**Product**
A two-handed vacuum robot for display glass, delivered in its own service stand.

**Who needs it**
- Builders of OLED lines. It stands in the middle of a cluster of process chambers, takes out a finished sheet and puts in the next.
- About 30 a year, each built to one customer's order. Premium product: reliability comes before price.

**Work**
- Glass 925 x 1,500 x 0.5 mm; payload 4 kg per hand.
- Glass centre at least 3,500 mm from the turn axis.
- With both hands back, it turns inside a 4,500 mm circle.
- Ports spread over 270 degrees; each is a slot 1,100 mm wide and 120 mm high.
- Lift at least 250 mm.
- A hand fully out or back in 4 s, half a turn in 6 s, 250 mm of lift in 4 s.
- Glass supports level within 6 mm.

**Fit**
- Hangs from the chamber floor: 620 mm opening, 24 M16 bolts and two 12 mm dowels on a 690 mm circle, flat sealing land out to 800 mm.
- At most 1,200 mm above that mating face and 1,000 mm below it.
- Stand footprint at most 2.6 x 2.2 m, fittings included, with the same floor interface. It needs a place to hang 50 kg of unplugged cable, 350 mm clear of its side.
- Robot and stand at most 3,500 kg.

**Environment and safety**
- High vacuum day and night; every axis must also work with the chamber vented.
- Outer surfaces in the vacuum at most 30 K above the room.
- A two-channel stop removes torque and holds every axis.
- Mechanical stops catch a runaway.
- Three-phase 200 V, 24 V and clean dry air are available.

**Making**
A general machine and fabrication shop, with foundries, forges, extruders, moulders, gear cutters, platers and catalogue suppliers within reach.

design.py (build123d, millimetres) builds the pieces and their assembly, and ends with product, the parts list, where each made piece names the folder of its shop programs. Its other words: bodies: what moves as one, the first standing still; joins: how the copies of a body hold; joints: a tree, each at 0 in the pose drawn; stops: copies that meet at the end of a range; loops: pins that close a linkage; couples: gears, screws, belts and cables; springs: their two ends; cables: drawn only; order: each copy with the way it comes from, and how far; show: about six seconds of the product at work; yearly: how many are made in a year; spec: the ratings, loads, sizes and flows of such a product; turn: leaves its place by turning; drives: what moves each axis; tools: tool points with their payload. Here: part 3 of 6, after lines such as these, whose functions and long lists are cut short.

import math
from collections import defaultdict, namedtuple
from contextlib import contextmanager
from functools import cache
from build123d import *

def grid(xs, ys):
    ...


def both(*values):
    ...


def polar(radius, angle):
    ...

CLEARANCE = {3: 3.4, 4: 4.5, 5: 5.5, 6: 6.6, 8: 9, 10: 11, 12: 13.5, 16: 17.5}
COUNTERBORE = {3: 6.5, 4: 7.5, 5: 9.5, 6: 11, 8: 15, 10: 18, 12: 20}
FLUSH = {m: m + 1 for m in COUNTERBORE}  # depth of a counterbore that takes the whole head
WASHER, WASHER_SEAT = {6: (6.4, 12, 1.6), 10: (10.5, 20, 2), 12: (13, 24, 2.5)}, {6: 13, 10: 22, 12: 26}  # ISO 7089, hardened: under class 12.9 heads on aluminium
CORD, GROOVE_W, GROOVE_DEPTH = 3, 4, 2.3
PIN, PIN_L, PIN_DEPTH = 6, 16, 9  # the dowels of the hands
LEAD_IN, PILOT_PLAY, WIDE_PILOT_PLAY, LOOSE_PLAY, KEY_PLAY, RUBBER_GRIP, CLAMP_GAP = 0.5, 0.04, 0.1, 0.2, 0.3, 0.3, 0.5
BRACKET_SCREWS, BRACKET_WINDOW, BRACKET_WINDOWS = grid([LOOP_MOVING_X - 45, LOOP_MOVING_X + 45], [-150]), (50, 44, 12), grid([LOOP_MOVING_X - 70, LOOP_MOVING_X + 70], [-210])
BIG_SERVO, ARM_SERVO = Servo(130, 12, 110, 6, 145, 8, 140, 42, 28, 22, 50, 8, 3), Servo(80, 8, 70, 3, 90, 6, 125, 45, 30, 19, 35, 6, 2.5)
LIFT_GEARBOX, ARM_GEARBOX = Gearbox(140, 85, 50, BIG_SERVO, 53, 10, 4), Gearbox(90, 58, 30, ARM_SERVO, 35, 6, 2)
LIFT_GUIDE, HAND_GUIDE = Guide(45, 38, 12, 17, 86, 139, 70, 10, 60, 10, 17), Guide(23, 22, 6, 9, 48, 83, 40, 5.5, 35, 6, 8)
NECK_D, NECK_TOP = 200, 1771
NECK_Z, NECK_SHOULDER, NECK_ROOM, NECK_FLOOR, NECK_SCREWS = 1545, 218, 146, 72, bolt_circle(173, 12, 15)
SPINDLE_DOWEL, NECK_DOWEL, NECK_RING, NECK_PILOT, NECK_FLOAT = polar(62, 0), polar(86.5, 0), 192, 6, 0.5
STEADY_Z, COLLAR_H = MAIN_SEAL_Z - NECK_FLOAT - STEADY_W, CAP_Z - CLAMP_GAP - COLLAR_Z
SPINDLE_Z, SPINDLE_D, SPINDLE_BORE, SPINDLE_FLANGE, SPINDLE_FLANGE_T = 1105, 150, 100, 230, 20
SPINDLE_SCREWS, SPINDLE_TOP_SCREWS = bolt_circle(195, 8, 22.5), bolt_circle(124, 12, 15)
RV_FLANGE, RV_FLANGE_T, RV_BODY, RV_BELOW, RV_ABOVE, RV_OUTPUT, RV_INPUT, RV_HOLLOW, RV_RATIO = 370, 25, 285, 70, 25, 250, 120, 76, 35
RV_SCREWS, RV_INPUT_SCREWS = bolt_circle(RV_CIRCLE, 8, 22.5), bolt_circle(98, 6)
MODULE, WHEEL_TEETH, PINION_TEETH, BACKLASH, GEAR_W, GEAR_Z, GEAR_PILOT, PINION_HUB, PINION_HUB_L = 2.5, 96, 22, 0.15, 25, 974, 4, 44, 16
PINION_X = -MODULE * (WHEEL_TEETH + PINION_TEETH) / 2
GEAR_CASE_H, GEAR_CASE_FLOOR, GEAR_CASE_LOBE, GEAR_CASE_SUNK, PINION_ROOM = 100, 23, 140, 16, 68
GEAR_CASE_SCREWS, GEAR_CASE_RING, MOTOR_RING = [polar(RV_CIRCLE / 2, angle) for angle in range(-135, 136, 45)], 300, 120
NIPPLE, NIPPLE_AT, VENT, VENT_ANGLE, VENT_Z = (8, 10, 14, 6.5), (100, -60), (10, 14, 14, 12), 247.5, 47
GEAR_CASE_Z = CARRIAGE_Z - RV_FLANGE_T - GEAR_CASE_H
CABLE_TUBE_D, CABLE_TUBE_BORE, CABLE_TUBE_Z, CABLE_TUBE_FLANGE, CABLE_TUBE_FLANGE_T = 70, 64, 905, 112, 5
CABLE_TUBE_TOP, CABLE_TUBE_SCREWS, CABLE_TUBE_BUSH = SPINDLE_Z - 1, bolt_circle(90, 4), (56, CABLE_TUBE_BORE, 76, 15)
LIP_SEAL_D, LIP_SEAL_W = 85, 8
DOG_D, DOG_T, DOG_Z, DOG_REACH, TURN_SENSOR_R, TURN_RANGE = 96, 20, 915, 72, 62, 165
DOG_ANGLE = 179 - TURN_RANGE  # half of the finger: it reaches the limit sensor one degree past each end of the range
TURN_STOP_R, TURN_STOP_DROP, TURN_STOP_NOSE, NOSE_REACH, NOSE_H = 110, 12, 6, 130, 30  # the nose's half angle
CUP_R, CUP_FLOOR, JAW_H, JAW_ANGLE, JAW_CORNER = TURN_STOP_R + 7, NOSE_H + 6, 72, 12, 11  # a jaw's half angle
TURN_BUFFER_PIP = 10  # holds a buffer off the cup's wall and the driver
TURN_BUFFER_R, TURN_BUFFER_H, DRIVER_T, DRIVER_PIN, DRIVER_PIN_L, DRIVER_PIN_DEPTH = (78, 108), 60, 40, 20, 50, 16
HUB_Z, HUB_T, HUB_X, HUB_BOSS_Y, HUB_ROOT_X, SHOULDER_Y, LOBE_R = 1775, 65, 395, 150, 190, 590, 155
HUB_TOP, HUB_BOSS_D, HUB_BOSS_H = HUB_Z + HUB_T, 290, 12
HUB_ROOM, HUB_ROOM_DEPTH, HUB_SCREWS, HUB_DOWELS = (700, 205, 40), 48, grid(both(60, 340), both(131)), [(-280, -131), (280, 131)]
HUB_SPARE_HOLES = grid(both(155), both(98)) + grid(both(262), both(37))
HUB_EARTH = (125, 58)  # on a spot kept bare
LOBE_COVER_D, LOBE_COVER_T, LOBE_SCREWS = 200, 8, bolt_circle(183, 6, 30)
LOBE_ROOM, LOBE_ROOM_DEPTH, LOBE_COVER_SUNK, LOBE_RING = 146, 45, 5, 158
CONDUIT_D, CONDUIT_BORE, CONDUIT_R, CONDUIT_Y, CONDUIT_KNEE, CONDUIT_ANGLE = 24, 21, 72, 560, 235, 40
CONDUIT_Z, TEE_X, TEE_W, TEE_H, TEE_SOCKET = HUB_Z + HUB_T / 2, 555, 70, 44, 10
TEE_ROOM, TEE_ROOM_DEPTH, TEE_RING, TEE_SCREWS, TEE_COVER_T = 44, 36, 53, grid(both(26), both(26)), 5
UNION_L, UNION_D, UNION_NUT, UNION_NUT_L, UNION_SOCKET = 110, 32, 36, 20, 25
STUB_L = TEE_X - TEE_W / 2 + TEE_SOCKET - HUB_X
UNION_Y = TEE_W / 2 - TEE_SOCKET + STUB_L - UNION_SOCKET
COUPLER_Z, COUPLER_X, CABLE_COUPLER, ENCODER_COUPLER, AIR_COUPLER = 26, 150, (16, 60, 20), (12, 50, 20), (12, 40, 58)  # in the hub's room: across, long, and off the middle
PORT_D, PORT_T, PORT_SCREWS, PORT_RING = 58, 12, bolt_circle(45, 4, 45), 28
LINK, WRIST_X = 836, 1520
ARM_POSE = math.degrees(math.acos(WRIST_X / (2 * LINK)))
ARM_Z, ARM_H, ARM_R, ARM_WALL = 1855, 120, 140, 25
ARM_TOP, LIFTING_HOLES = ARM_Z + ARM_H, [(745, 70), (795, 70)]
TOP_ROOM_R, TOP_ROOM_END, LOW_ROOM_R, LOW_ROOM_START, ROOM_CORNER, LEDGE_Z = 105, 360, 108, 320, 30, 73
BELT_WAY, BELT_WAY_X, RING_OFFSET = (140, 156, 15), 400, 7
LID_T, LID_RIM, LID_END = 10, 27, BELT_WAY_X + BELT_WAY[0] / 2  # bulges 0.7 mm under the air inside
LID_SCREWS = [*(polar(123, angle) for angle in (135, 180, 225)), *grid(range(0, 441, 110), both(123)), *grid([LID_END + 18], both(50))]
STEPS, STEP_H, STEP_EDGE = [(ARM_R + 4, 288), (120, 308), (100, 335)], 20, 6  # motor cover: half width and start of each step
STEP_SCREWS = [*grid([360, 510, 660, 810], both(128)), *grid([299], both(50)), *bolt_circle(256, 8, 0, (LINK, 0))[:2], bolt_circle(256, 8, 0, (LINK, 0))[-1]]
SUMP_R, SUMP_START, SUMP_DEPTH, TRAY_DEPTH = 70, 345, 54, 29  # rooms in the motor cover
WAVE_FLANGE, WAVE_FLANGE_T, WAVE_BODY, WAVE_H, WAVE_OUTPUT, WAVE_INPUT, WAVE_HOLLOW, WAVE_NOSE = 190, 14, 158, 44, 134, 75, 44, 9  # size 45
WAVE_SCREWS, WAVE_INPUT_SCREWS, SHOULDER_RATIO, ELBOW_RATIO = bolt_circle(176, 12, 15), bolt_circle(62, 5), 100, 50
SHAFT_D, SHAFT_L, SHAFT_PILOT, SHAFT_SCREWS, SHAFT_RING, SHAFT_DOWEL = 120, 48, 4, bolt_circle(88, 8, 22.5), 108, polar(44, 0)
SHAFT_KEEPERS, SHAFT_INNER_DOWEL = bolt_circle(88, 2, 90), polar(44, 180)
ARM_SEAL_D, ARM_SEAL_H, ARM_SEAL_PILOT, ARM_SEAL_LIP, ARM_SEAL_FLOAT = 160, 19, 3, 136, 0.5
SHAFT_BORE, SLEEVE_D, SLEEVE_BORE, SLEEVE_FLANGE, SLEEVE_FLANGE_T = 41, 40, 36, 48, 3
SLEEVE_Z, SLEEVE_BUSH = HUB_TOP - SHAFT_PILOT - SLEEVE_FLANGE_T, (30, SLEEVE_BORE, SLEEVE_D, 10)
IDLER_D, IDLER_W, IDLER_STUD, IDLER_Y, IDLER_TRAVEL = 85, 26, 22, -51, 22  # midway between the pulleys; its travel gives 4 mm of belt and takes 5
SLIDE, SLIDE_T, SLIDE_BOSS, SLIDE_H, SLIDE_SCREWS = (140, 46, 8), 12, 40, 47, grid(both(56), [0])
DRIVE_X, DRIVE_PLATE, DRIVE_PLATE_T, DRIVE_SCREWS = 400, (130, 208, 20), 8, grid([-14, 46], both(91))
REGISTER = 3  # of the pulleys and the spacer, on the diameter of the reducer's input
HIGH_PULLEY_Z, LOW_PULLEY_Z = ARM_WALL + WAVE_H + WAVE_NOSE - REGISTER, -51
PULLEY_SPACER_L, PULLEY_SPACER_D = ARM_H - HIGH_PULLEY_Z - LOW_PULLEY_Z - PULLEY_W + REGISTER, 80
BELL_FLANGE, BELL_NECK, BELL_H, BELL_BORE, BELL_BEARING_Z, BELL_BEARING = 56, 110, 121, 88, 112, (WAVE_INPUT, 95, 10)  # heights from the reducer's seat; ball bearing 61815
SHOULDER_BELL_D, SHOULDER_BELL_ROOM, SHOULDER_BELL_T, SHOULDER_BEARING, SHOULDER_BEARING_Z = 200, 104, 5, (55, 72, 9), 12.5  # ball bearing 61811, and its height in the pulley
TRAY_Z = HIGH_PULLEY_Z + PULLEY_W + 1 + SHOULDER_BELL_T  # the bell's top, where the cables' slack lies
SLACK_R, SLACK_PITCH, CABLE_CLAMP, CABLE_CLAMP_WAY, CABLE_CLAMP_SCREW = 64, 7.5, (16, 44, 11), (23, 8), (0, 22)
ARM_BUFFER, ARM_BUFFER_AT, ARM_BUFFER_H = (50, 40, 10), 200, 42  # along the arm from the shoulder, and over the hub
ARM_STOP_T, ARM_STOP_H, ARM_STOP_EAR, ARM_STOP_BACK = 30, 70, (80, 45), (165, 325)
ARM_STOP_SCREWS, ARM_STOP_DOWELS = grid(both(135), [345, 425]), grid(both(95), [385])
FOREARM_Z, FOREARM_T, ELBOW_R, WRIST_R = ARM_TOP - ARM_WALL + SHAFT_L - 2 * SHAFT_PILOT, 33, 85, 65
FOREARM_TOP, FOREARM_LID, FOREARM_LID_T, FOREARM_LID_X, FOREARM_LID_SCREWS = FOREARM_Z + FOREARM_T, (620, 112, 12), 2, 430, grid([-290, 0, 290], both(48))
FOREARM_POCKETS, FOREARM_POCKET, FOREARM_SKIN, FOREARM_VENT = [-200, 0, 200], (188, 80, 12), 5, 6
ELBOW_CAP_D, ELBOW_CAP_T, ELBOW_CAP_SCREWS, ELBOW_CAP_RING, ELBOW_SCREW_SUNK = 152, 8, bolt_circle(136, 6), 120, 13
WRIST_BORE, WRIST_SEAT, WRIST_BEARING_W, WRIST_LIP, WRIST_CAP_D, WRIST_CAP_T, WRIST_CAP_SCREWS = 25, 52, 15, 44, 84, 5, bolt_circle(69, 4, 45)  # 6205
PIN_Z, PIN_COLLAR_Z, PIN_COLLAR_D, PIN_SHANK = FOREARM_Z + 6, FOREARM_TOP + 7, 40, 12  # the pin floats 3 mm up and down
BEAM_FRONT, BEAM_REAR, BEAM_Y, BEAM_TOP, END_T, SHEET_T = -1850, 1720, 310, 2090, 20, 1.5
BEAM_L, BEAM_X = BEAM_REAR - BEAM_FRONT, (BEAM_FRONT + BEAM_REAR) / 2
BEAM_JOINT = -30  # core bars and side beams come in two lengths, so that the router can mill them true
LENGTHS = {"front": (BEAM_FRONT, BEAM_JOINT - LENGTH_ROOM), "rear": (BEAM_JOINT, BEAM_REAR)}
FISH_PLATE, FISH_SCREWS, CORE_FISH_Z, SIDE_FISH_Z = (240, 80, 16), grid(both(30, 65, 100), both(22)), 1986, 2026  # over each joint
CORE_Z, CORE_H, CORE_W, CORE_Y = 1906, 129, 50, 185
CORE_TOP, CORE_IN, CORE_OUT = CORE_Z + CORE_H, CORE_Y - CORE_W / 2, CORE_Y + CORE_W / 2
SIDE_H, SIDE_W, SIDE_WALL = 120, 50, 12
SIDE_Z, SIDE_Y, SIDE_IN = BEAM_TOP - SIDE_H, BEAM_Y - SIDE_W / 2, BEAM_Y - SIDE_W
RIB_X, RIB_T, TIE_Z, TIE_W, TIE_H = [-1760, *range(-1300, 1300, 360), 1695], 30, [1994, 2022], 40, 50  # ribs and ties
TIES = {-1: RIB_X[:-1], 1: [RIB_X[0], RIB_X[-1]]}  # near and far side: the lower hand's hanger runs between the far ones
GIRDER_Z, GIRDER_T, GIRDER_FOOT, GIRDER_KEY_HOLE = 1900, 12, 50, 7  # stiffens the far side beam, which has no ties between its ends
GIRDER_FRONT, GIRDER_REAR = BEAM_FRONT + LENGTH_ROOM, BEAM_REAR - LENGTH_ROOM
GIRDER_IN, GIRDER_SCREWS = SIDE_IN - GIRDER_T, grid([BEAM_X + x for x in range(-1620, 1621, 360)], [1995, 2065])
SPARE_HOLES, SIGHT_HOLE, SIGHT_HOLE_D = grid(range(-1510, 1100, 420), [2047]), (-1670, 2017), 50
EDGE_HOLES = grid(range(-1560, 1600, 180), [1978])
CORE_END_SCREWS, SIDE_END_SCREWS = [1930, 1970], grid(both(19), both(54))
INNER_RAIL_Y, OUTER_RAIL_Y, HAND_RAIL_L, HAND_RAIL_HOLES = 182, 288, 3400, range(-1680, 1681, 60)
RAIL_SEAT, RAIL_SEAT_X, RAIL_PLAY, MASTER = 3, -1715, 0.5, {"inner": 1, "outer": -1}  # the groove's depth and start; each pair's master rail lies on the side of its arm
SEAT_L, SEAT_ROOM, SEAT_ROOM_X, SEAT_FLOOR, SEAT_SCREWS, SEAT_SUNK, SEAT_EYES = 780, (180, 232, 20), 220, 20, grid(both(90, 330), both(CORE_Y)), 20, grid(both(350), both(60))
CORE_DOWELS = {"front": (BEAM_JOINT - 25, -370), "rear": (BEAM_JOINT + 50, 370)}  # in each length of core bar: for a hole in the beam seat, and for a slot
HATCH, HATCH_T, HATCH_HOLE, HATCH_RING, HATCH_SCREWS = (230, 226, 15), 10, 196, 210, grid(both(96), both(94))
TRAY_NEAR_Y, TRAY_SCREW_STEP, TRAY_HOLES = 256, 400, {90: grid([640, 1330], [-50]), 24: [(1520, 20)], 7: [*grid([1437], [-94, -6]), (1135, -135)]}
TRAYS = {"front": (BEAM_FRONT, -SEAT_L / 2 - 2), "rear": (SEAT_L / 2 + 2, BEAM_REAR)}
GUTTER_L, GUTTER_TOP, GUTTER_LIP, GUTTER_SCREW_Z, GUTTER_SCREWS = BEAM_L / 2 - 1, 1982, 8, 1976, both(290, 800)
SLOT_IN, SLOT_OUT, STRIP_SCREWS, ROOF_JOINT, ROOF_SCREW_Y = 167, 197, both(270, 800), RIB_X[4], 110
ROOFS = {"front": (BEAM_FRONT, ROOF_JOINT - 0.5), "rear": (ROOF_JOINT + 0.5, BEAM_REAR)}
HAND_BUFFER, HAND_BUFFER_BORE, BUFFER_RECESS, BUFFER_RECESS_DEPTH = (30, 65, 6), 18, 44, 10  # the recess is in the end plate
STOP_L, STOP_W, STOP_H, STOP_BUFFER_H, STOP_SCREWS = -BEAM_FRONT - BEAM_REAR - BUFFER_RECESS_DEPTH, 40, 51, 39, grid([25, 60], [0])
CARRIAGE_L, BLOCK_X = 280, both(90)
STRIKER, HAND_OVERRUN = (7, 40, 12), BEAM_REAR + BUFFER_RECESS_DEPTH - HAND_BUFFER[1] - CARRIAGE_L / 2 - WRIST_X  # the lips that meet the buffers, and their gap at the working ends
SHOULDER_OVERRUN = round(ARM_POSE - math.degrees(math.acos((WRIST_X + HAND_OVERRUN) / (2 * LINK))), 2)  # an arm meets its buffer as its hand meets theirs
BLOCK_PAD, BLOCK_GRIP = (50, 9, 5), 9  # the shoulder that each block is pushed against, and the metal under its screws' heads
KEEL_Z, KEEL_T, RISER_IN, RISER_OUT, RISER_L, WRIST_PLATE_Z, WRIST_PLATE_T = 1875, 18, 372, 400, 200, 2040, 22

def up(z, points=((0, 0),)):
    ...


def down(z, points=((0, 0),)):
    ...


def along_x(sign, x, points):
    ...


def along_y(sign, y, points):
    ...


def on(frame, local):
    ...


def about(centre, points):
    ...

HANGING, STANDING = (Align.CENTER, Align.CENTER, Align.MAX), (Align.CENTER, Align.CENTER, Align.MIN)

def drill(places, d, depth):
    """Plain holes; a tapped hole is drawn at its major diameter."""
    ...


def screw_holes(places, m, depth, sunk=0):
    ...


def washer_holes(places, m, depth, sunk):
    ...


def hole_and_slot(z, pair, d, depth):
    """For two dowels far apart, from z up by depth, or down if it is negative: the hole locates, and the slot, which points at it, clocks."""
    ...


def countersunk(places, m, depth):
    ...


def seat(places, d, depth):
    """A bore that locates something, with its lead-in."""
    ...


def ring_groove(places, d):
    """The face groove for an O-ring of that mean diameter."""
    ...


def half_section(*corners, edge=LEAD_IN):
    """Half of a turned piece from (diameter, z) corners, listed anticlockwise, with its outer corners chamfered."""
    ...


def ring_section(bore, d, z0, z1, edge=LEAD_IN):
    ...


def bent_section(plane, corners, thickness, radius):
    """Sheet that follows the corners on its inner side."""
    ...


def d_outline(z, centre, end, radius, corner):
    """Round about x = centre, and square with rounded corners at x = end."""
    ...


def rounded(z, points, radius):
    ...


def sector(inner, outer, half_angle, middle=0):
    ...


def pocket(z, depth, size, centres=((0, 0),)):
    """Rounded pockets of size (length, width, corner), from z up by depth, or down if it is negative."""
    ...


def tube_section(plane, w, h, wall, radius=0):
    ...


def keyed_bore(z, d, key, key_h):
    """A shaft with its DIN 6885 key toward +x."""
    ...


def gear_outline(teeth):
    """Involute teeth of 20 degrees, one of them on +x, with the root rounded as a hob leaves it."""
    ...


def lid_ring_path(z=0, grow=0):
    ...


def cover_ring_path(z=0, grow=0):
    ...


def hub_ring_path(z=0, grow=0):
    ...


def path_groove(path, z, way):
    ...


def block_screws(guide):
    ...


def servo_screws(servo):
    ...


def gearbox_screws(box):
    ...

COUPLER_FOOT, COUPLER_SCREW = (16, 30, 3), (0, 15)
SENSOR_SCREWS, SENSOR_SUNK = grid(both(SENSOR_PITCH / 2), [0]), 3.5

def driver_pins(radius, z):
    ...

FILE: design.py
@cache
def make_turn_stop():
    """A cup that floats on the spindle, and is driven through four rubber buffers, which put its nose back after a blow.
    They take the 880 J of a runaway in 13 degrees with the brake, and go solid at about 21."""
    nose_root, room = polar(TURN_STOP_R, TURN_STOP_NOSE), TURN_STOP_R + 1
    with BuildPart() as stop:
        with BuildSketch() as plan:
            Circle(TURN_STOP_R)
            add(sector(SPINDLE_D / 2, NOSE_REACH, TURN_STOP_NOSE))
            fillet(plan.vertices().filter_by(lambda v: math.dist((v.X, abs(v.Y)), nose_root) < 0.01), 9.5)
        extrude(amount=NOSE_H)
        with Locations(up(NOSE_H)):
            Cylinder(CUP_R, CUP_FLOOR + JAW_H - NOSE_H, align=STANDING)
        with BuildSketch() as cup:
            Circle(room)
            for middle in (0, 180):
                add(sector(SPINDLE_D / 2 + 1, CUP_R, JAW_ANGLE, middle), mode=Mode.SUBTRACT)
            fillet(cup.vertices().filter_by(lambda v: math.dist((abs(v.X), abs(v.Y)), polar(room, JAW_ANGLE)) < 0.01), JAW_CORNER)
        extrude(Pos(0, 0, CUP_FLOOR) * cup.sketch, JAW_H, mode=Mode.SUBTRACT)
        seat(down(TURN_STOP_DROP), SPINDLE_D + LOOSE_PLAY, CUP_FLOOR - TURN_STOP_DROP)
        drill(down(0), 2 * TURN_STOP_R + 4, TURN_STOP_DROP)
    return stop.part


@cache
def make_stop_driver():
    """Pinned to the spindle; it closes the turn stop's cup, and its jaws hang between the buffers."""
    with BuildPart() as driver:
        Cylinder(TURN_STOP_R, DRIVER_T, align=STANDING)
        for middle in both(90):
            extrude(sector(SPINDLE_D / 2 + 1, TURN_STOP_R - 1, JAW_ANGLE, middle), 1 - JAW_H)
        drill(up(DRIVER_T), SPINDLE_D + WIDE_PILOT_PLAY, DRIVER_T)
        drill(driver_pins(TURN_STOP_R, DRIVER_T / 2), DRIVER_PIN, TURN_STOP_R - SPINDLE_D / 2 + 2)
    return driver.part


@cache
def make_turn_buffer():
    """90 Shore A. A little longer than the gap between two jaws, and with room to bulge beside its rib and round its pip."""
    with BuildPart() as buffer:
        with BuildSketch() as plan:
            add(sector(*TURN_BUFFER_R, 45 - JAW_ANGLE + 0.2))
            fillet(plan.vertices().filter_by(lambda v: abs(v.Y) > 1), JAW_CORNER)
        extrude(amount=TURN_BUFFER_H)
        with Locations((TURN_STOP_R + 1 - TURN_BUFFER_PIP / 2, 0)):
            Cylinder(TURN_BUFFER_PIP / 2, TURN_BUFFER_H, align=STANDING)
        with Locations((sum(TURN_BUFFER_R) / 2, 0)):
            Cylinder(TURN_BUFFER_PIP / 2, JAW_H + CLAMP_GAP, align=STANDING)
    return buffer.part


@cache
def make_neck():
    """Screwed to the spindle at z = 0: the whole shaft is too long for the lathe."""
    top, d = NECK_TOP - NECK_Z, NECK_D - 0.02
    shoulder = STEADY_Z - NECK_FLOAT - NECK_Z  # clear of the steady bearing: the reducer alone carries the weight
    pilot, step = NECK_D - LOOSE_PLAY, top - HUB_BOSS_H
    with BuildPart() as neck:
        revolve(half_section((SPINDLE_BORE, 0), (SPINDLE_D, 0), (SPINDLE_D, -NECK_PILOT), (NECK_SHOULDER, -NECK_PILOT), (NECK_SHOULDER, shoulder), (d, shoulder), (d, top),
                             (NECK_ROOM, top), (NECK_ROOM, NECK_FLOOR), (SPINDLE_BORE, NECK_FLOOR)), Axis.Z)
        revolve(half_section((pilot, step), (NECK_D, step - 4), (NECK_SHOULDER, step - 4), (NECK_SHOULDER, top), (pilot, top), edge=0), Axis.Z, mode=Mode.SUBTRACT)
        screw_holes(down(0, SPINDLE_TOP_SCREWS), 10, NECK_FLOOR)
        drill(up(top, NECK_SCREWS), 12, 24)
        drill(up(top, [NECK_DOWEL]), 8, 12)
        drill(down(0, [SPINDLE_DOWEL]), 8, 13)
    return neck.part


@cache
def make_cable_tube():
    top = CABLE_TUBE_TOP - CABLE_TUBE_Z
    with BuildPart() as tube:
        revolve(half_section((CABLE_TUBE_BORE, 0), (CABLE_TUBE_D, 0), (CABLE_TUBE_D, top - CABLE_TUBE_FLANGE_T), (CABLE_TUBE_FLANGE - 0.1, top - CABLE_TUBE_FLANGE_T),
                             (CABLE_TUBE_FLANGE - 0.1, top), (CABLE_TUBE_BORE, top)), Axis.Z)
        countersunk(up(top, CABLE_TUBE_SCREWS), 4, CABLE_TUBE_FLANGE_T)
    return tube.part


def centre_gear_blank(stock=0):
    tip, pilot = MODULE * (WHEEL_TEETH + 2), RV_INPUT - 2 * stock
    return half_section((RV_HOLLOW, 0), (tip, 0), (tip, GEAR_W), (pilot, GEAR_W), (pilot, GEAR_W - GEAR_PILOT), (RV_HOLLOW, GEAR_W - GEAR_PILOT))


@cache
def make_centre_gear():
    with BuildPart() as gear:
        extrude(gear_outline(WHEEL_TEETH), GEAR_W)
        revolve(centre_gear_blank(), Axis.Z, mode=Mode.INTERSECT)
        screw_holes(down(0, RV_INPUT_SCREWS), 8, GEAR_W, FLUSH[8])
    return gear.part

def pinion_blank(stock=0):
    tip, bore = MODULE * (PINION_TEETH + 2), BIG_SERVO.shaft - 2 * stock
    return half_section((bore, -PINION_HUB_L), (PINION_HUB, -PINION_HUB_L), (PINION_HUB, 0), (tip, 0), (tip, GEAR_W), (bore, GEAR_W))


@cache
def make_pinion():
    with BuildPart() as pinion:
        extrude(gear_outline(PINION_TEETH), GEAR_W)
        Cylinder(PINION_HUB / 2, PINION_HUB_L, align=HANGING)
        revolve(pinion_blank(), Axis.Z, mode=Mode.INTERSECT)
        extrude(keyed_bore(0, BIG_SERVO.shaft - 2, BIG_SERVO.key, BIG_SERVO.key_h + 1 + KEY_PLAY), 2 * GEAR_W, both=True, mode=Mode.SUBTRACT)
        drill(along_y(1, PINION_HUB / 2, [(0, -PINION_HUB_L / 2)]), 6, PINION_HUB / 2)
    return pinion.part


TURN_SENSORS = [Rot(0, 0, angle) * Pos(TURN_SENSOR_R, 0, 0) * Rot(180, 0, 90) for angle in (0, 180)]  # home and limit
VENT_PLACE = Rot(0, 0, VENT_ANGLE) * along_x(1, RV_FLANGE / 2, [(0, VENT_Z)])[0]


@cache
def make_gear_case():
    """Centred on the reducer's body and sealed all round; filled through the nipple in its floor until grease shows at the vent."""
    motor = [(PINION_X, 0)]
    with BuildPart() as case:
        with BuildSketch() as plan:
            Circle(RV_FLANGE / 2)
            with Locations(motor):
                RectangleRounded(GEAR_CASE_LOBE, GEAR_CASE_LOBE, 12)
            fillet(plan.vertices().filter_by(lambda v: abs(math.hypot(v.X, v.Y) - RV_FLANGE / 2) < 0.01 and v.X < 0), 12)
        extrude(amount=GEAR_CASE_H)
        seat(up(GEAR_CASE_H), RV_BODY + LOOSE_PLAY, GEAR_CASE_H - GEAR_CASE_FLOOR)
        ring_groove(up(GEAR_CASE_H), GEAR_CASE_RING)
        drill(up(GEAR_CASE_H, RV_SCREWS), COUNTERBORE[12], FLUSH[12] + 1)
        screw_holes(down(0, GEAR_CASE_SCREWS), 8, GEAR_CASE_H, GEAR_CASE_SUNK)
        # the motor's seat, and the room for its pinion
        seat(down(0, motor), BIG_SERVO.spigot, BIG_SERVO.spigot_h + 1)
        drill(down(0, motor), PINION_ROOM, GEAR_Z + GEAR_W + 3 - GEAR_CASE_Z)
        ring_groove(down(0, motor), MOTOR_RING)
        drill(down(0, about(motor[0], servo_screws(BIG_SERVO))), 8, 15)
        drill(down(0), CABLE_TUBE_D + 4, GEAR_CASE_FLOOR)
        seat(down(0), LIP_SEAL_D, LIP_SEAL_W)
        drill(down(0, [NIPPLE_AT]), NIPPLE[0], GEAR_CASE_FLOOR)
        drill([VENT_PLACE], VENT[0], (RV_FLANGE - RV_BODY) / 2 + 1)
        drill([sensor * p for sensor in TURN_SENSORS for p in up(0, SENSOR_SCREWS)], 3, 9)
        drill(down(0, BRACKET_SCREWS), 6, 14)
    return case.part


@cache
def make_turn_dog():
    """The flag of the home sensor, and of the limit sensor opposite."""
    root = polar(DOG_D / 2, DOG_ANGLE)
    with BuildPart() as dog:
        with BuildSketch() as plan:
            Circle(DOG_D / 2)
            add(sector(CABLE_TUBE_D / 2, DOG_REACH, DOG_ANGLE))
            fillet(plan.vertices().filter_by(lambda v: math.dist((v.X, abs(v.Y)), root) < 0.01), 5.5)
        extrude(amount=DOG_T)
        seat(up(DOG_T), CABLE_TUBE_D + PILOT_PLAY, DOG_T)
        drill(along_y(-1, -DOG_D / 2, [(0, DOG_T / 2)]), 6, DOG_D / 4)
    return dog.part


# ======== Hub and conduits

LOBES = grid([0], both(SHOULDER_Y))
PORTS = [place for sign in (-1, 1) for x, ys in ((HUB_X, [0]), (LOBE_R, both(CONDUIT_Y))) for place in along_x(sign, sign * x, grid(ys, [HUB_T / 2]))]

HUB_FLOOR = HUB_T - HUB_ROOM_DEPTH


def couplers(size, end):
    """On the floor of the hub's room, one for each arm, their feet outward."""
    return [Pos(end * COUPLER_X, side * size[2], HUB_FLOOR) * Rot(0, 0, 90 - 90 * side) for side in (-1, 1)]


COUPLERS = {"Cable coupler": couplers(CABLE_COUPLER, 1), "Encoder coupler": couplers(ENCODER_COUPLER, -1), "Air coupler": couplers(AIR_COUPLER, -1)}
COUPLER_SCREWS = [coupler * Pos(*COUPLER_SCREW) for pair in COUPLERS.values() for coupler in pair]


def either_side(side):
    """Turns what is drawn for the far side round to the near one."""
    return Rot(0, 0, 90 - 90 * side)


@cache
def make_hub():
    flat = CONDUIT_Y - PORT_D / 2 - 5
    quarter = [(HUB_X, HUB_BOSS_Y), (HUB_ROOT_X, HUB_BOSS_Y), (LOBE_R, flat), (LOBE_R, SHOULDER_Y)]
    half = quarter + [(-x, y) for x, y in reversed(quarter)]
    neck = NECK_TOP - HUB_Z
    with BuildPart() as hub:
        with BuildSketch() as plan:
            Polygon(*half, *[(-x, -y) for x, y in half], align=None)
            fillet(plan.vertices().filter_by(lambda v: abs(v.Y) < flat - 1), 25)
            with Locations(LOBES):
                Circle(LOBE_R)
        extrude(amount=HUB_T)
        Cylinder(HUB_BOSS_D / 2, HUB_BOSS_H, align=HANGING)
        # the neck's seat, and the room that the beam seat closes
        seat(down(-HUB_BOSS_H), NECK_D, HUB_BOSS_H + neck)
        ring_groove(down(neck), NECK_RING)
        drill(down(neck), NECK_ROOM, HUB_T)
        pocket(HUB_T, -HUB_ROOM_DEPTH, HUB_ROOM)
        path_groove(hub_ring_path, HUB_T, -1)
        screw_holes(down(neck, NECK_SCREWS), 12, HUB_FLOOR - neck)
        drill(down(neck, [NECK_DOWEL]), 8, 13)
        drill(up(HUB_T, HUB_SCREWS), 12, 28)
        drill(up(HUB_T, HUB_DOWELS), 8, 12)
        drill(COUPLER_SCREWS, 4, 9)
        drill(up(HUB_FLOOR, [HUB_EARTH]), 6, 12)
        drill(down(0, HUB_SPARE_HOLES), 6, 7)
        for side in (-1, 1):
            drill(on(either_side(side), up(HUB_T, ARM_STOP_SCREWS)), 12, 28)
            drill(on(either_side(side), up(HUB_T, ARM_STOP_DOWELS)), 16, 20)
        # the lobes: a seat for the joint shaft above, a cable room and its cover below
        seat(up(HUB_T, LOBES), SHAFT_D, SHAFT_PILOT)
        ring_groove(up(HUB_T - SHAFT_PILOT, LOBES), SHAFT_RING)
        seat(up(HUB_T - SHAFT_PILOT, LOBES), SLEEVE_FLANGE, SLEEVE_FLANGE_T)
        drill(down(0, LOBES), LOBE_ROOM, LOBE_ROOM_DEPTH)
        drill(down(0, LOBES), SLEEVE_BORE, HUB_T)
        seat(down(0, LOBES), LOBE_COVER_D, LOBE_COVER_SUNK)
        ring_groove(down(LOBE_COVER_SUNK, LOBES), LOBE_RING)
        for lobe in LOBES:
            screw_holes(up(HUB_T - SHAFT_PILOT, about(lobe, SHAFT_SCREWS)), 10, HUB_T - SHAFT_PILOT - LOBE_ROOM_DEPTH)
            drill(up(HUB_T - SHAFT_PILOT, about(lobe, [SHAFT_DOWEL])), 8, 10)
            drill(down(LOBE_COVER_SUNK, about(lobe, LOBE_SCREWS)), 5, 13)
        drill(PORTS, CONDUIT_BORE, LOBE_R - LOBE_ROOM / 2 + 20)
        drill([port * place for port in PORTS for place in up(0, PORT_SCREWS)], 5, 12)
    return hub.part


def flank(along, out=0):
    """Beside the far upper arm, as it stands at the rear end of its range: out counts from the buffer's seat."""
    angle = ARM_POSE - SHOULDER_OVERRUN
    return Vector(0, SHOULDER_Y) + polar(along, angle) + polar(ARM_R + ARM_BUFFER[1] + out, angle - 90)


ARM_BUFFERS = [Plane((sign * flank(ARM_BUFFER_AT).X, flank(ARM_BUFFER_AT).Y, ARM_BUFFER_H), z_dir=(*polar(1, 90 + sign * (ARM_POSE - SHOULDER_OVERRUN)), 0)).location for sign in (1, -1)]


@cache
def make_arm_stop():
    """A yoke on the hub, round the shoulder. Its buffers take 135 J of a runaway's 165 and the hand's the rest, so that the wrist pin carries 1.6 kN at most."""
    length, thick = ARM_STOP_EAR
    ear = [flank(ARM_BUFFER_AT + along * length / 2, out) for along, out in ((-1, thick), (1, thick), (1, 0), (-1, 0))]
    half = [Vector(ARM_STOP_BACK), *ear[1:3], flank(0)]
    mirrored = lambda points: [(-p.X, p.Y) for p in reversed(points)]
    with BuildPart() as stop:
        extrude(rounded(0, half + mirrored(half), 11), ARM_STOP_T)
        for corners in (ear, mirrored(ear)):
            extrude(rounded(ARM_STOP_T, corners, 11), ARM_STOP_H - ARM_STOP_T)
        screw_holes(up(ARM_STOP_T, ARM_STOP_SCREWS), 12, ARM_STOP_T, FLUSH[12])
        hole_and_slot(0, ARM_STOP_DOWELS, 16, 21)
        drill(ARM_BUFFERS, ARM_BUFFER[2], 18)
    return stop.part


@cache
def make_lobe_cover():
    with BuildPart() as cover:
        Cylinder((LOBE_COVER_D - LOOSE_PLAY) / 2, LOBE_COVER_T, align=STANDING)
        countersunk(up(LOBE_COVER_T, LOBE_SCREWS), 5, LOBE_COVER_T)
    return cover.part


CONDUIT_PATH = [(LOBE_R, CONDUIT_Y), (CONDUIT_KNEE, CONDUIT_Y), (TEE_X, CONDUIT_Y - (TEE_X - CONDUIT_KNEE) * math.tan(math.radians(CONDUIT_ANGLE))), (TEE_X, UNION_Y + UNION_L - UNION_SOCKET)]


@cache
def make_conduit():
    with BuildPart() as conduit:
        with BuildLine() as path:
            FilletPolyline(*CONDUIT_PATH, radius=CONDUIT_R)
        with BuildSketch(Plane((*CONDUIT_PATH[0], 0), z_dir=(1, 0, 0))):
            Circle(CONDUIT_D / 2)
            Circle(CONDUIT_BORE / 2, mode=Mode.SUBTRACT)
        sweep(path=path.line)
    return conduit.part


@cache
def make_conduit_stub():
    with BuildPart() as stub:
        revolve(ring_section(CONDUIT_BORE, CONDUIT_D, 0, STUB_L, 0), Axis.Z)
    return stub.part


@cache
def make_conduit_flange():
    """The recess and the tube's end make the groove of its O-ring."""
    bore, recess = CONDUIT_D + LOOSE_PLAY, PORT_RING + GROOVE_W
    with BuildPart() as flange:
        revolve(half_section((bore, GROOVE_DEPTH), (recess, GROOVE_DEPTH), (recess, 0), (PORT_D, 0), (PORT_D, PORT_T), (bore, PORT_T), edge=0.3), Axis.Z)
        screw_holes(up(PORT_T, PORT_SCREWS), 5, PORT_T)
    return flange.part


@cache
def make_conduit_tee():
    """The cables are led round its corner by hand, through the opening underneath."""
    mouths = along_y(1, TEE_W / 2, [(0, 0)]) + along_y(-1, -TEE_W / 2, [(0, 0)]) + along_x(-1, -TEE_W / 2, [(0, 0)])
    with BuildPart() as tee:
        Box(TEE_W, TEE_W, TEE_H)
        chamfer(tee.edges().filter_by(Axis.Z), 4)
        drill(down(-TEE_H / 2), TEE_ROOM, TEE_ROOM_DEPTH)
        ring_groove(down(-TEE_H / 2), TEE_RING)
        drill(down(-TEE_H / 2, TEE_SCREWS), 4, 9)
        drill(mouths, CONDUIT_BORE, TEE_W / 2)
        drill(mouths, CONDUIT_D + 0.25, TEE_SOCKET)
    return tee.part


@cache
def make_tee_cover():
    with BuildPart() as cover:
        Box(TEE_W, TEE_W, TEE_COVER_T, align=STANDING)
        chamfer(cover.edges().filter_by(Axis.Z), 4)
        screw_holes(up(TEE_COVER_T, TEE_SCREWS), 4, TEE_COVER_T)
    return cover.part


STAY_L = CORE_Z - SHEET_T - CONDUIT_Z - TEE_H / 2


@cache
def make_conduit_stay():
    with BuildPart() as stay:
        revolve(ring_section(0, CONDUIT_D, 0, STAY_L), Axis.Z)
        drill(up(STAY_L), 5, 11)
    return stay.part


# ======== Arms

IDLER_AT = (DRIVE_X / 2, IDLER_Y)


@cache
def make_upper_arm():
    """An air-filled box: opened from above at the shoulder and from below at the elbow, the two rooms meeting in between."""
    elbow, ceiling = [(LINK, 0)], ARM_H - ARM_WALL
    with BuildPart() as arm:
        with BuildSketch():
            with Locations((LINK / 2, 0)):
                SlotCenterToCenter(LINK, 2 * ARM_R)
        extrude(amount=ARM_H)
        extrude(d_outline(ARM_WALL, 0, TOP_ROOM_END, TOP_ROOM_R, ROOM_CORNER), ARM_H, mode=Mode.SUBTRACT)
        extrude(d_outline(0, LINK, LOW_ROOM_START, LOW_ROOM_R, ROOM_CORNER), LEDGE_Z, mode=Mode.SUBTRACT)
        pocket(LEDGE_Z, ARM_H - LEDGE_Z, BELT_WAY, [(BELT_WAY_X, 0)])
        drill(down(LEDGE_Z, elbow), WAVE_FLANGE + 8, ceiling - LEDGE_Z)
        seat(up(ARM_WALL) + down(ceiling, elbow), ARM_SEAL_D, ARM_SEAL_H + ARM_SEAL_PILOT)
        drill(up(ARM_WALL) + down(ceiling, elbow), ARM_SEAL_LIP, ARM_WALL)
        drill(up(ARM_WALL, WAVE_SCREWS) + down(ceiling, about(elbow[0], WAVE_SCREWS)), 6, 14)
        drill(down(LEDGE_Z, about((DRIVE_X, 0), DRIVE_SCREWS)) + up(ARM_WALL, about(IDLER_AT, SLIDE_SCREWS)), 6, 14)
        path_groove(lid_ring_path, ARM_H, -1)
        path_groove(cover_ring_path, 0, 1)
        drill(up(ARM_H, LID_SCREWS), 5, 11.5)
        drill(down(0, STEP_SCREWS), 6, 14)
        drill(along_y(-1, -ARM_R, LIFTING_HOLES) + along_y(1, ARM_R, LIFTING_HOLES), 8, 16)
    return arm.part


@cache
def make_arm_lid():
    with BuildPart() as lid:
        extrude(d_outline(0, 0, LID_END + LID_RIM, TOP_ROOM_R + LID_RIM, ROOM_CORNER + LID_RIM), LID_T)
        countersunk(up(LID_T, LID_SCREWS), 5, LID_T)
    return lid.part


@cache
def make_motor_cover():
    with BuildPart() as cover:
        for k, (radius, start) in enumerate(STEPS):
            extrude(d_outline(-k * STEP_H, LINK, start, radius, ROOM_CORNER), -STEP_H)
            fillet(cover.edges().group_by(Axis.Z)[0], STEP_EDGE if k else STEP_EDGE / 2)
        extrude(d_outline(0, LINK, LOW_ROOM_START + 4, LOW_ROOM_R, ROOM_CORNER), -TRAY_DEPTH, mode=Mode.SUBTRACT)
        extrude(d_outline(0, LINK, SUMP_START, SUMP_R, ROOM_CORNER), -SUMP_DEPTH, mode=Mode.SUBTRACT)
        screw_holes(down(-STEP_H, STEP_SCREWS), 6, STEP_H, FLUSH[6])
    return cover.part


@cache
def make_joint_shaft():
    """The link's end at z = 0, eased for its milled seat; the reducer's end at the top. A dowel clocks each end, and two small screws keep it on the reducer."""
    pilot, step = SHAFT_D - LOOSE_PLAY, SHAFT_PILOT + 1
    with BuildPart() as shaft:
        revolve(ring_section(SHAFT_BORE, SHAFT_D - PILOT_PLAY, 0, SHAFT_L), Axis.Z)
        revolve(half_section((pilot, 0), (ARM_SEAL_D, 0), (ARM_SEAL_D, step + 4), (SHAFT_D, step + 4), (pilot, step), edge=0), Axis.Z, mode=Mode.SUBTRACT)
        screw_holes(down(0, SHAFT_SCREWS), 10, SHAFT_L)
        countersunk(down(0, SHAFT_KEEPERS), 6, SHAFT_L)
        drill(down(0, [SHAFT_DOWEL]) + up(SHAFT_L, [SHAFT_INNER_DOWEL]), 8, 11)
    return shaft.part


@cache
def make_cable_sleeve():
    """Keeps the cables off the shoulder's fast input; the joint shaft holds its flange down in the hub."""
    top, flange = ARM_Z + TRAY_Z - SLEEVE_Z, SLEEVE_FLANGE - LOOSE_PLAY
    with BuildPart() as sleeve:
        revolve(half_section((SLEEVE_BORE, 0), (flange, 0), (flange, SLEEVE_FLANGE_T), (SLEEVE_D, SLEEVE_FLANGE_T), (SLEEVE_D, top), (SLEEVE_BORE, top)), Axis.Z)
    return sleeve.part


SPACER_Z = WAVE_H + WAVE_NOSE - REGISTER


@cache
def make_pulley_spacer():
    """Centred on the reducer's input; its other end centres the pulley, which clamps the bell's bearing on its shoulder."""
    shoulder, seat_d, end = BELL_BEARING_Z - SPACER_Z, WAVE_INPUT - 0.02, PULLEY_SPACER_L - CLAMP_GAP
    with BuildPart() as spacer:
        revolve(half_section((WAVE_HOLLOW, REGISTER), (WAVE_INPUT, REGISTER), (WAVE_INPUT, 0), (PULLEY_SPACER_D, 0), (PULLEY_SPACER_D, shoulder), (seat_d, shoulder),
                             (seat_d, end), (WAVE_HOLLOW, end)), Axis.Z)
        drill(up(end, WAVE_INPUT_SCREWS), 7.5, end)
    return spacer.part


@cache
def make_elbow_bell():
    """Centred on the reducer's body and held by its screws; its bearing, pressed into an N7 seat, takes the belt's pull beside the pulley."""
    body, room, bearing, shoulder = WAVE_BODY + PILOT_PLAY, WAVE_H + 2, BELL_BEARING[1] - 0.02, BELL_BEARING_Z - CLAMP_GAP
    with BuildPart() as bell:
        revolve(half_section((body, WAVE_FLANGE_T), (WAVE_FLANGE, WAVE_FLANGE_T), (WAVE_FLANGE, BELL_FLANGE), (BELL_NECK, BELL_FLANGE), (BELL_NECK, BELL_H), (bearing, BELL_H),
                             (bearing, shoulder), (BELL_BORE, shoulder), (BELL_BORE, room), (body, room)), Axis.Z)
        screw_holes(up(BELL_FLANGE, WAVE_SCREWS), 6, BELL_FLANGE - WAVE_FLANGE_T)
    return bell.part


BELL_SCREWS = [p for p in WAVE_SCREWS if p[0] < 0 or abs(p[1]) > SHOULDER_BELL_ROOM / 2]  # the other two lie in the belt's way, and hold the reducer alone


@cache
def make_shoulder_bell():
    """Centred on the reducer's body, and open toward the elbow for the belt. Its spigot carries the pulley's bearing, and its top keeps the cables off pulley and belt."""
    top, bearing = TRAY_Z - ARM_WALL, HIGH_PULLEY_Z - ARM_WALL + SHOULDER_BEARING_Z
    ceiling, shoulder, spigot = top - SHOULDER_BELL_T, bearing + SHOULDER_BEARING[2] + CLAMP_GAP, SHOULDER_BEARING[0] - 0.02
    with BuildPart() as bell:
        with Locations(up(WAVE_FLANGE_T)):
            Cylinder(SHOULDER_BELL_D / 2, top - WAVE_FLANGE_T, align=STANDING)
            Box(SHOULDER_BELL_D, SHOULDER_BELL_ROOM, ceiling - WAVE_FLANGE_T, align=(Align.MIN, Align.CENTER, Align.MIN), mode=Mode.SUBTRACT)
        seat(down(WAVE_FLANGE_T), WAVE_BODY + PILOT_PLAY, WAVE_H + 2 - WAVE_FLANGE_T)
        drill(down(WAVE_FLANGE_T), SHOULDER_BELL_ROOM, ceiling - WAVE_FLANGE_T)
        revolve(half_section((0, bearing), (spigot - 2 * LEAD_IN, bearing), (spigot, bearing + LEAD_IN), (spigot, shoulder), (spigot + 4, shoulder), (spigot + 4, ceiling), (0, ceiling), edge=0), Axis.Z)
        seat(up(top), SLEEVE_D + 2, top)
        screw_holes(up(top, BELL_SCREWS), 6, top)
        drill(up(top, BELL_SCREWS), WASHER_SEAT[6], top - BELL_FLANGE)
        drill(up(top, about((0, SLACK_R), [CABLE_CLAMP_SCREW])), 4, 10)
    return bell.part


@cache
def make_idler_slide():
    with BuildPart() as slide:
        with BuildSketch():
            RectangleRounded(*SLIDE)
            with Locations(SLIDE_SCREWS):
                SlotCenterToCenter(IDLER_TRAVEL, CLEARANCE[6], rotation=90, mode=Mode.SUBTRACT)
        extrude(amount=SLIDE_T)
        Cylinder(SLIDE_BOSS / 2, SLIDE_H, align=STANDING)
        drill(up(SLIDE_H), 12, IDLER_STUD + 3)
    return slide.part


@cache
def make_drive_plate():
    """The plate slides to tension the elbow belt; then the idler's slide tensions the shoulder belt."""
    with BuildPart() as plate:
        with BuildSketch():
            RectangleRounded(*DRIVE_PLATE)
            Circle(ARM_GEARBOX.output / 2 + 2, mode=Mode.SUBTRACT)
            with Locations(DRIVE_SCREWS):
                SlotCenterToCenter(5, CLEARANCE[6], mode=Mode.SUBTRACT)
        extrude(amount=DRIVE_PLATE_T)
        countersunk(up(DRIVE_PLATE_T, gearbox_screws(ARM_GEARBOX)), 6, DRIVE_PLATE_T)
    return plate.part


@cache
def make_forearm():
    wrist, lean = [(LINK, 0)], math.degrees(math.acos((ELBOW_R - WRIST_R) / LINK))
    with BuildPart() as forearm:
        with BuildSketch():
            with BuildLine():
                big = CenterArc((0, 0), ELBOW_R, lean, 360 - 2 * lean)
                small = CenterArc(wrist[0], WRIST_R, -lean, 2 * lean)
                Line(big @ 1, small @ 0)
                Line(small @ 1, big @ 0)
            make_face()
        extrude(amount=FOREARM_T)
        pocket(FOREARM_T, -FOREARM_LID_T, FOREARM_LID, [(FOREARM_LID_X, 0)])
        pocket(FOREARM_T, FOREARM_SKIN - FOREARM_T, FOREARM_POCKET, grid([FOREARM_LID_X + x for x in FOREARM_POCKETS], [0]))
        drill(up(FOREARM_T - FOREARM_LID_T, about((FOREARM_LID_X, 0), FOREARM_LID_SCREWS)), 4, 10)
        seat(down(0), SHAFT_D, SHAFT_PILOT)
        ring_groove(down(SHAFT_PILOT), SHAFT_RING)
        drill(down(SHAFT_PILOT, [SHAFT_DOWEL]), 8, 10)
        washer_holes(up(FOREARM_T, SHAFT_SCREWS), 10, FOREARM_T, ELBOW_SCREW_SUNK)
        ring_groove(up(FOREARM_T), ELBOW_CAP_RING)
        drill(up(FOREARM_T, ELBOW_CAP_SCREWS), 5, 11)
        seat(up(FOREARM_T, wrist), WRIST_SEAT, 2 * WRIST_BEARING_W)
        drill(up(FOREARM_T, wrist), WRIST_LIP, 2 * WRIST_BEARING_W + 0.4)
        drill(up(FOREARM_T, about(wrist[0], WRIST_CAP_SCREWS)), 4, 10)
    return forearm.part


@cache
def make_forearm_lid():
    with BuildPart() as lid:
        with BuildSketch():
            RectangleRounded(FOREARM_LID[0] - 1, FOREARM_LID[1] - 1, FOREARM_LID[2])
        extrude(amount=FOREARM_LID_T)
        screw_holes(up(FOREARM_LID_T, FOREARM_LID_SCREWS), 4, FOREARM_LID_T)
        drill(up(FOREARM_LID_T, grid(FOREARM_POCKETS, [0])), FOREARM_VENT, FOREARM_LID_T)  # vents each pocket to the chamber
    return lid.part


@cache
def make_elbow_cap():
    with BuildPart() as cap:
        Cylinder(ELBOW_CAP_D / 2, ELBOW_CAP_T, align=STANDING)
        countersunk(up(ELBOW_CAP_T, ELBOW_CAP_SCREWS), 5, ELBOW_CAP_T)
    return cap.part


@cache
def make_wrist_cap():
    with BuildPart() as cap:
        revolve(ring_section(WRIST_LIP, WRIST_CAP_D, 0, WRIST_CAP_T), Axis.Z)
        countersunk(up(WRIST_CAP_T, WRIST_CAP_SCREWS), 4, WRIST_CAP_T)
    return cap.part


def wrist_pin_section():
    d, low, high = WRIST_BORE - 0.02, PIN_COLLAR_Z - PIN_Z, WRIST_PLATE_Z - PIN_Z
    return half_section((0, 0), (d, 0), (d, low), (PIN_COLLAR_D, low), (PIN_COLLAR_D, high), (d, high), (d, high + PIN_SHANK - 1), (0, high + PIN_SHANK - 1), edge=1)


@cache
def make_wrist_pin():
    """Slides up and down in the forearm's bearings."""
    with BuildPart() as pin:
        revolve(wrist_pin_section(), Axis.Z)
        drill(up(WRIST_PLATE_Z - PIN_Z + PIN_SHANK - 1), 10, 23)
    return pin.part


# ======== Beam

def tray_screws(end):
    start, stop = TRAYS[end]
    return grid([(start + stop) / 2 + TRAY_SCREW_STEP * k for k in (-1.5, -0.5, 0.5, 1.5)], both(CORE_Y))


def roof_screws(end):
    start, stop = ROOFS[end]
    return grid([x + (8 if end == "rear" else -8) for x in RIB_X[::2] + RIB_X[-1:] if start - 1 < x < stop + 1], both(ROOF_SCREW_Y))


def halves(points):
    """Along the beam, for sheets that come in two equal lengths."""
    return [BEAM_X + middle + x for middle in both(BEAM_L / 4) for x in points]


@cache
def make_beam_seat():
    """Closes the hub's room; the couplers there are reached through its hatch."""
    height = CORE_Z - HUB_TOP
    with BuildPart() as plate:
        with BuildSketch():
            RectangleRounded(SEAT_L, 2 * CORE_OUT, 12)
        extrude(amount=height)
        pocket(height, SEAT_FLOOR - height, SEAT_ROOM, grid(both(SEAT_ROOM_X), [0]))
        drill(up(height), HATCH_HOLE, height)
        ring_groove(up(height), HATCH_RING)
        drill(up(height, HATCH_SCREWS), 6, 13)
        drill(up(height, SEAT_EYES), 16, 30)  # for the eyebolts that lift the beam
        screw_holes(up(height, HUB_SCREWS), 12, height, SEAT_SUNK)
        screw_holes(down(0, SEAT_SCREWS), 12, height, SEAT_SUNK)
        hole_and_slot(0, HUB_DOWELS, 8, 13)
        for xs, y in grid(CORE_DOWELS.values(), both(CORE_Y)):
            hole_and_slot(height, grid(xs, [y]), 8, -13)
    return plate.part


@cache
def make_beam_hatch():
    with BuildPart() as hatch:
        with BuildSketch():
            RectangleRounded(*HATCH)
        extrude(amount=HATCH_T)
        screw_holes(up(HATCH_T, HATCH_SCREWS), 6, HATCH_T)
    return hatch.part


def untied(side):
    return [x for x in RIB_X if x not in TIES[side]]

def rail_seat(z, depth, y, side, pair):
    """A groove from z up by depth, or down if it is negative. A master rail is pushed against its outer shoulder; the other has play, and is run in to it."""
    master = side == MASTER[pair]
    pocket(z, depth, (BEAM_L, HAND_GUIDE.rail_w + RAIL_PLAY * (2 - master), 11), [(RAIL_SEAT_X + BEAM_L / 2, y - master * side * RAIL_PLAY / 2)])


def cut_to_length(end):
    start, stop = LENGTHS[end]
    with Locations(((start + stop) / 2, 0)):
        Box(stop - start, 2 * CORE_W, 4 * CORE_H, mode=Mode.INTERSECT)


def fish_screws(z):
    return about((BEAM_JOINT, z), FISH_SCREWS)


@cache
def make_core_bar(side, end):
    """Milled on all four faces, with the seat of an inner rail; its two dowels stand in the beam seat."""
    outside = lambda xs: along_y(side, side * CORE_W / 2, grid(xs, [z - CORE_Z for z in TIE_Z]))
    underneath, rail_y = lambda points: down(0, [(x, 0) for x, y in points if y > 0]), side * (INNER_RAIL_Y - CORE_Y)
    with BuildPart() as bar:
        with Locations((BEAM_X, 0)):
            Box(BEAM_L, CORE_W, CORE_H, align=STANDING)
        rail_seat(CORE_H, -RAIL_SEAT, rail_y, side, "inner")
        screw_holes(outside(TIES[side]), 10, CORE_W)
        countersunk(outside(untied(side)), 10, CORE_W)
        drill(up(CORE_H - RAIL_SEAT, grid(HAND_RAIL_HOLES, [rail_y])), 6, 14)
        drill(underneath(SEAT_SCREWS), 12, 28)
        drill(down(0, grid(CORE_DOWELS[end], [0])), 8, 12)
        drill(underneath(tray_screws(end)), 5, 11)
        drill(along_y(-side, -side * CORE_W / 2, fish_screws(CORE_FISH_Z - CORE_Z)), 8, 16)
        for sign, x in ((-1, BEAM_FRONT), (1, BEAM_REAR)):
            drill(along_x(sign, x, grid([0], [z - CORE_Z for z in CORE_END_SCREWS])), 10, 24)
        drill(up(CORE_H, about((BEAM_FRONT, rail_y), STOP_SCREWS)), 8, 18)
        cut_to_length(end)
    return bar.part


@cache
def make_side_beam(side, end):
    """Box section, milled on all four faces, with the seat of an outer rail; the ties' screws go in through its outer wall."""
    ties = grid(TIES[side], [z - SIDE_Z for z in TIE_Z])
    outside, inside = [lambda points, way=way: along_y(way, way * SIDE_W / 2, points) for way in (side, -side)]
    rail_y = side * (OUTER_RAIL_Y - SIDE_Y)
    with BuildPart() as beam:
        extrude(tube_section(Plane.YZ.offset(BEAM_FRONT).shift_origin((BEAM_FRONT, 0, SIDE_H / 2)), SIDE_W, SIDE_H, SIDE_WALL), BEAM_L)
        rail_seat(0, RAIL_SEAT, rail_y, side, "outer")
        screw_holes(outside(ties), 10, SIDE_W, SIDE_WALL)
        drill(outside(about((0, -SIDE_Z), SPARE_HOLES)), 6, SIDE_WALL)
        drill(outside(about((0, -SIDE_Z), EDGE_HOLES)), 4, 7)
        drill(outside(about((0, -SIDE_Z), [SIGHT_HOLE])), SIGHT_HOLE_D, SIDE_WALL)
        drill(down(0, grid(HAND_RAIL_HOLES, [rail_y])), 6, SIDE_WALL)
        drill(up(SIDE_H, grid(halves(STRIP_SCREWS), [0])), 5, SIDE_WALL)
        for sign, x in ((-1, BEAM_FRONT), (1, BEAM_REAR)):
            drill(along_x(sign, x, about((0, SIDE_H / 2), SIDE_END_SCREWS)), 6, 16)
        drill(down(0, about((BEAM_FRONT, rail_y), STOP_SCREWS)), 8, SIDE_WALL)
        drill(inside(fish_screws(SIDE_FISH_Z - SIDE_Z)), 8, SIDE_WALL)
        if side < 0:
            drill(inside(grid(halves(GUTTER_SCREWS), [GUTTER_SCREW_Z - SIDE_Z])), 5, 11)
        else:
            drill(inside(about((0, -SIDE_Z), GIRDER_SCREWS)), 8, SIDE_WALL)
        cut_to_length(end)
    return beam.part


@cache
def make_fish_plate():
    with BuildPart() as plate:
        Box(*FISH_PLATE, align=STANDING)
        chamfer(plate.edges().filter_by(Axis.Z), 2)
        screw_holes(up(FISH_PLATE[2], FISH_SCREWS), 8, FISH_PLATE[2], FLUSH[8])
    return plate.part


@cache
def make_side_girder():
    """An angle, its corner at y = z = 0. It joins the far side beam's lengths, which then give 0.3 mm at most under the upper hand.
    Its foot is that side's gutter; a key reaches the rail's and the shoe's screws through it."""
    height, keys = BEAM_TOP - GIRDER_Z, grid(HAND_RAIL_HOLES, [OUTER_RAIL_Y]) + [(BEAM_JOINT, OUTER_RAIL_Y - HAND_GUIDE.square / 2)]
    with BuildPart() as girder:
        with BuildSketch(Plane.YZ.offset(GIRDER_FRONT)):
            Polygon((0, 0), (GIRDER_FOOT, 0), (GIRDER_FOOT, GIRDER_T), (GIRDER_T, GIRDER_T), (GIRDER_T, height), (0, height), align=None)
        extrude(amount=GIRDER_REAR - GIRDER_FRONT)
        countersunk(along_y(-1, 0, about((0, -GIRDER_Z), GIRDER_SCREWS + fish_screws(SIDE_FISH_Z))), 8, GIRDER_T)
        screw_holes(along_y(-1, 0, grid(TIES[1], [z - GIRDER_Z for z in TIE_Z])), 10, GIRDER_T)
        drill(down(0, about((0, -GIRDER_IN), keys)), GIRDER_KEY_HOLE, GIRDER_T)
    return girder.part


@cache
def make_beam_rib():
    """Lying: x across the beam, y upward from the core bars' underside."""
    top, crown = BEAM_TOP - CORE_Z, ROOF_SCREW_Y + 15
    half = [(CORE_IN, 2), (CORE_IN, CORE_H - 4), (crown, top)]
    with BuildPart() as rib:
        with BuildSketch():
            Polygon(*half, *[(-x, y) for x, y in reversed(half)], align=None)
            with Locations((0, top / 2 - 2)):
                RectangleRounded(230, top - 60, 20, mode=Mode.SUBTRACT)
        extrude(amount=RIB_T / 2, both=True)
        for sign in (-1, 1):
            drill(along_x(sign, sign * CORE_IN, grid([z - CORE_Z for z in TIE_Z], [0])), 10, 23)
        drill(along_y(1, top, grid(both(ROOF_SCREW_Y), both(8))), 5, 11)
    return rib.part


@cache
def make_beam_tie(reach):
    """From the core bar out to y = reach."""
    with BuildPart() as tie:
        Box(TIE_W, TIE_H, reach - CORE_OUT, align=STANDING)
        screw_holes(down(0, grid([0], both((TIE_Z[1] - TIE_Z[0]) / 2))), 10, reach - CORE_OUT)
    return tie.part


END_CORE_SCREWS = grid(both(CORE_Y), [z - CORE_Z for z in CORE_END_SCREWS])
END_SIDE_SCREWS = [p for y in both(SIDE_Y) for p in about((y, SIDE_Z + SIDE_H / 2 - CORE_Z), SIDE_END_SCREWS)]
END_BUFFERS = grid(both(INNER_RAIL_Y), [CORE_H + STOP_BUFFER_H]) + grid(both(OUTER_RAIL_Y), [SIDE_Z - STOP_BUFFER_H - CORE_Z])


@cache
def make_end_plate():
    """Lying, outer face up: x across the beam, y upward from the core bars' underside."""
    with BuildPart() as plate:
        extrude(rounded(0, [(-BEAM_Y - 2, -SHEET_T), (BEAM_Y + 2, -SHEET_T), (BEAM_Y + 2, BEAM_TOP - CORE_Z + 2), (-BEAM_Y - 2, BEAM_TOP - CORE_Z + 2)], 4), END_T)
        screw_holes(up(END_T, END_CORE_SCREWS), 10, END_T, FLUSH[10])
        screw_holes(up(END_T, END_SIDE_SCREWS), 6, END_T, FLUSH[6])
        drill(down(0, END_BUFFERS), BUFFER_RECESS, BUFFER_RECESS_DEPTH)
        drill(down(0, END_BUFFERS), HAND_BUFFER[2], END_T)
    return plate.part


@cache
def make_stop_block():
    with BuildPart() as block:
        Box(STOP_L, STOP_W, STOP_H, align=(Align.MIN, Align.CENTER, Align.MIN))
        screw_holes(up(STOP_H, STOP_SCREWS), 8, STOP_H, FLUSH[8])
        drill(along_x(1, STOP_L, [(0, STOP_BUFFER_H)]), HAND_BUFFER[2], 14)
    return block.part


@cache
def make_tray(end):
    start, stop = TRAYS[end]
    with BuildPart() as tray:
        extrude(rounded(0, [(start + 1, -TRAY_NEAR_Y), (stop - 1, -TRAY_NEAR_Y), (stop - 1, CORE_OUT), (start + 1, CORE_OUT)], 3), SHEET_T)
        screw_holes(up(SHEET_T, [*tray_screws(end), (math.copysign(TEE_X, start), 0)]), 5, SHEET_T)
        if end == "rear":
            for d, centres in TRAY_HOLES.items():
                drill(up(SHEET_T, centres), d, SHEET_T)
    return tray.part


@cache
def make_gutter():
    """Catches what the near outer rail sheds. Its web lies on the side beam at y = 0, its floor's top at z = 0."""
    with BuildPart() as gutter:
        corners = [(0, GUTTER_TOP - CORE_Z), (0, 0), (SIDE_W - SHEET_T, 0), (SIDE_W - SHEET_T, GUTTER_LIP)]
        extrude(bent_section(Plane.YZ, corners, SHEET_T, 2), GUTTER_L / 2, both=True)
        screw_holes(along_y(1, 0, grid(GUTTER_SCREWS, [GUTTER_SCREW_Z - CORE_Z])), 5, SHEET_T)
    return gutter.part


@cache
def make_roof(end):
    start, stop = ROOFS[end]
    with BuildPart() as roof:
        extrude(rounded(0, [(start + 0.5, -SLOT_IN), (stop - 0.5, -SLOT_IN), (stop - 0.5, SLOT_IN), (start + 0.5, SLOT_IN)], 3), SHEET_T)
        screw_holes(up(SHEET_T, roof_screws(end)), 5, SHEET_T)
    return roof.part


@cache
def make_roof_strip():
    with BuildPart() as strip:
        with BuildSketch():
            with Locations((0, (SLOT_OUT + BEAM_Y) / 2 - SIDE_Y)):
                RectangleRounded(GUTTER_L, BEAM_Y - SLOT_OUT, 3)
        extrude(amount=SHEET_T)
        screw_holes(up(SHEET_T, grid(STRIP_SCREWS, [0])), 5, SHEET_T)
    return strip.part


# ======== Hands: x from the wrist, y from the middle of the beam

def hand_block_screws(y):
    return [p for x in BLOCK_X for p in about((x, y), block_screws(HAND_GUIDE))]


def strikers(z, y, align):
    with Locations(up(z, grid(both((CARRIAGE_L - STRIKER[0]) / 2), [y]))):
        Box(*STRIKER, align=align)


def block_pads(z, y, align):
    with Locations(up(z, grid(BLOCK_X, [y + (HAND_GUIDE.block_w + BLOCK_PAD[1]) / 2]))):
        Box(*BLOCK_PAD, align=align)


def pin_holes(places):
    drill(places, PIN, PIN_DEPTH)
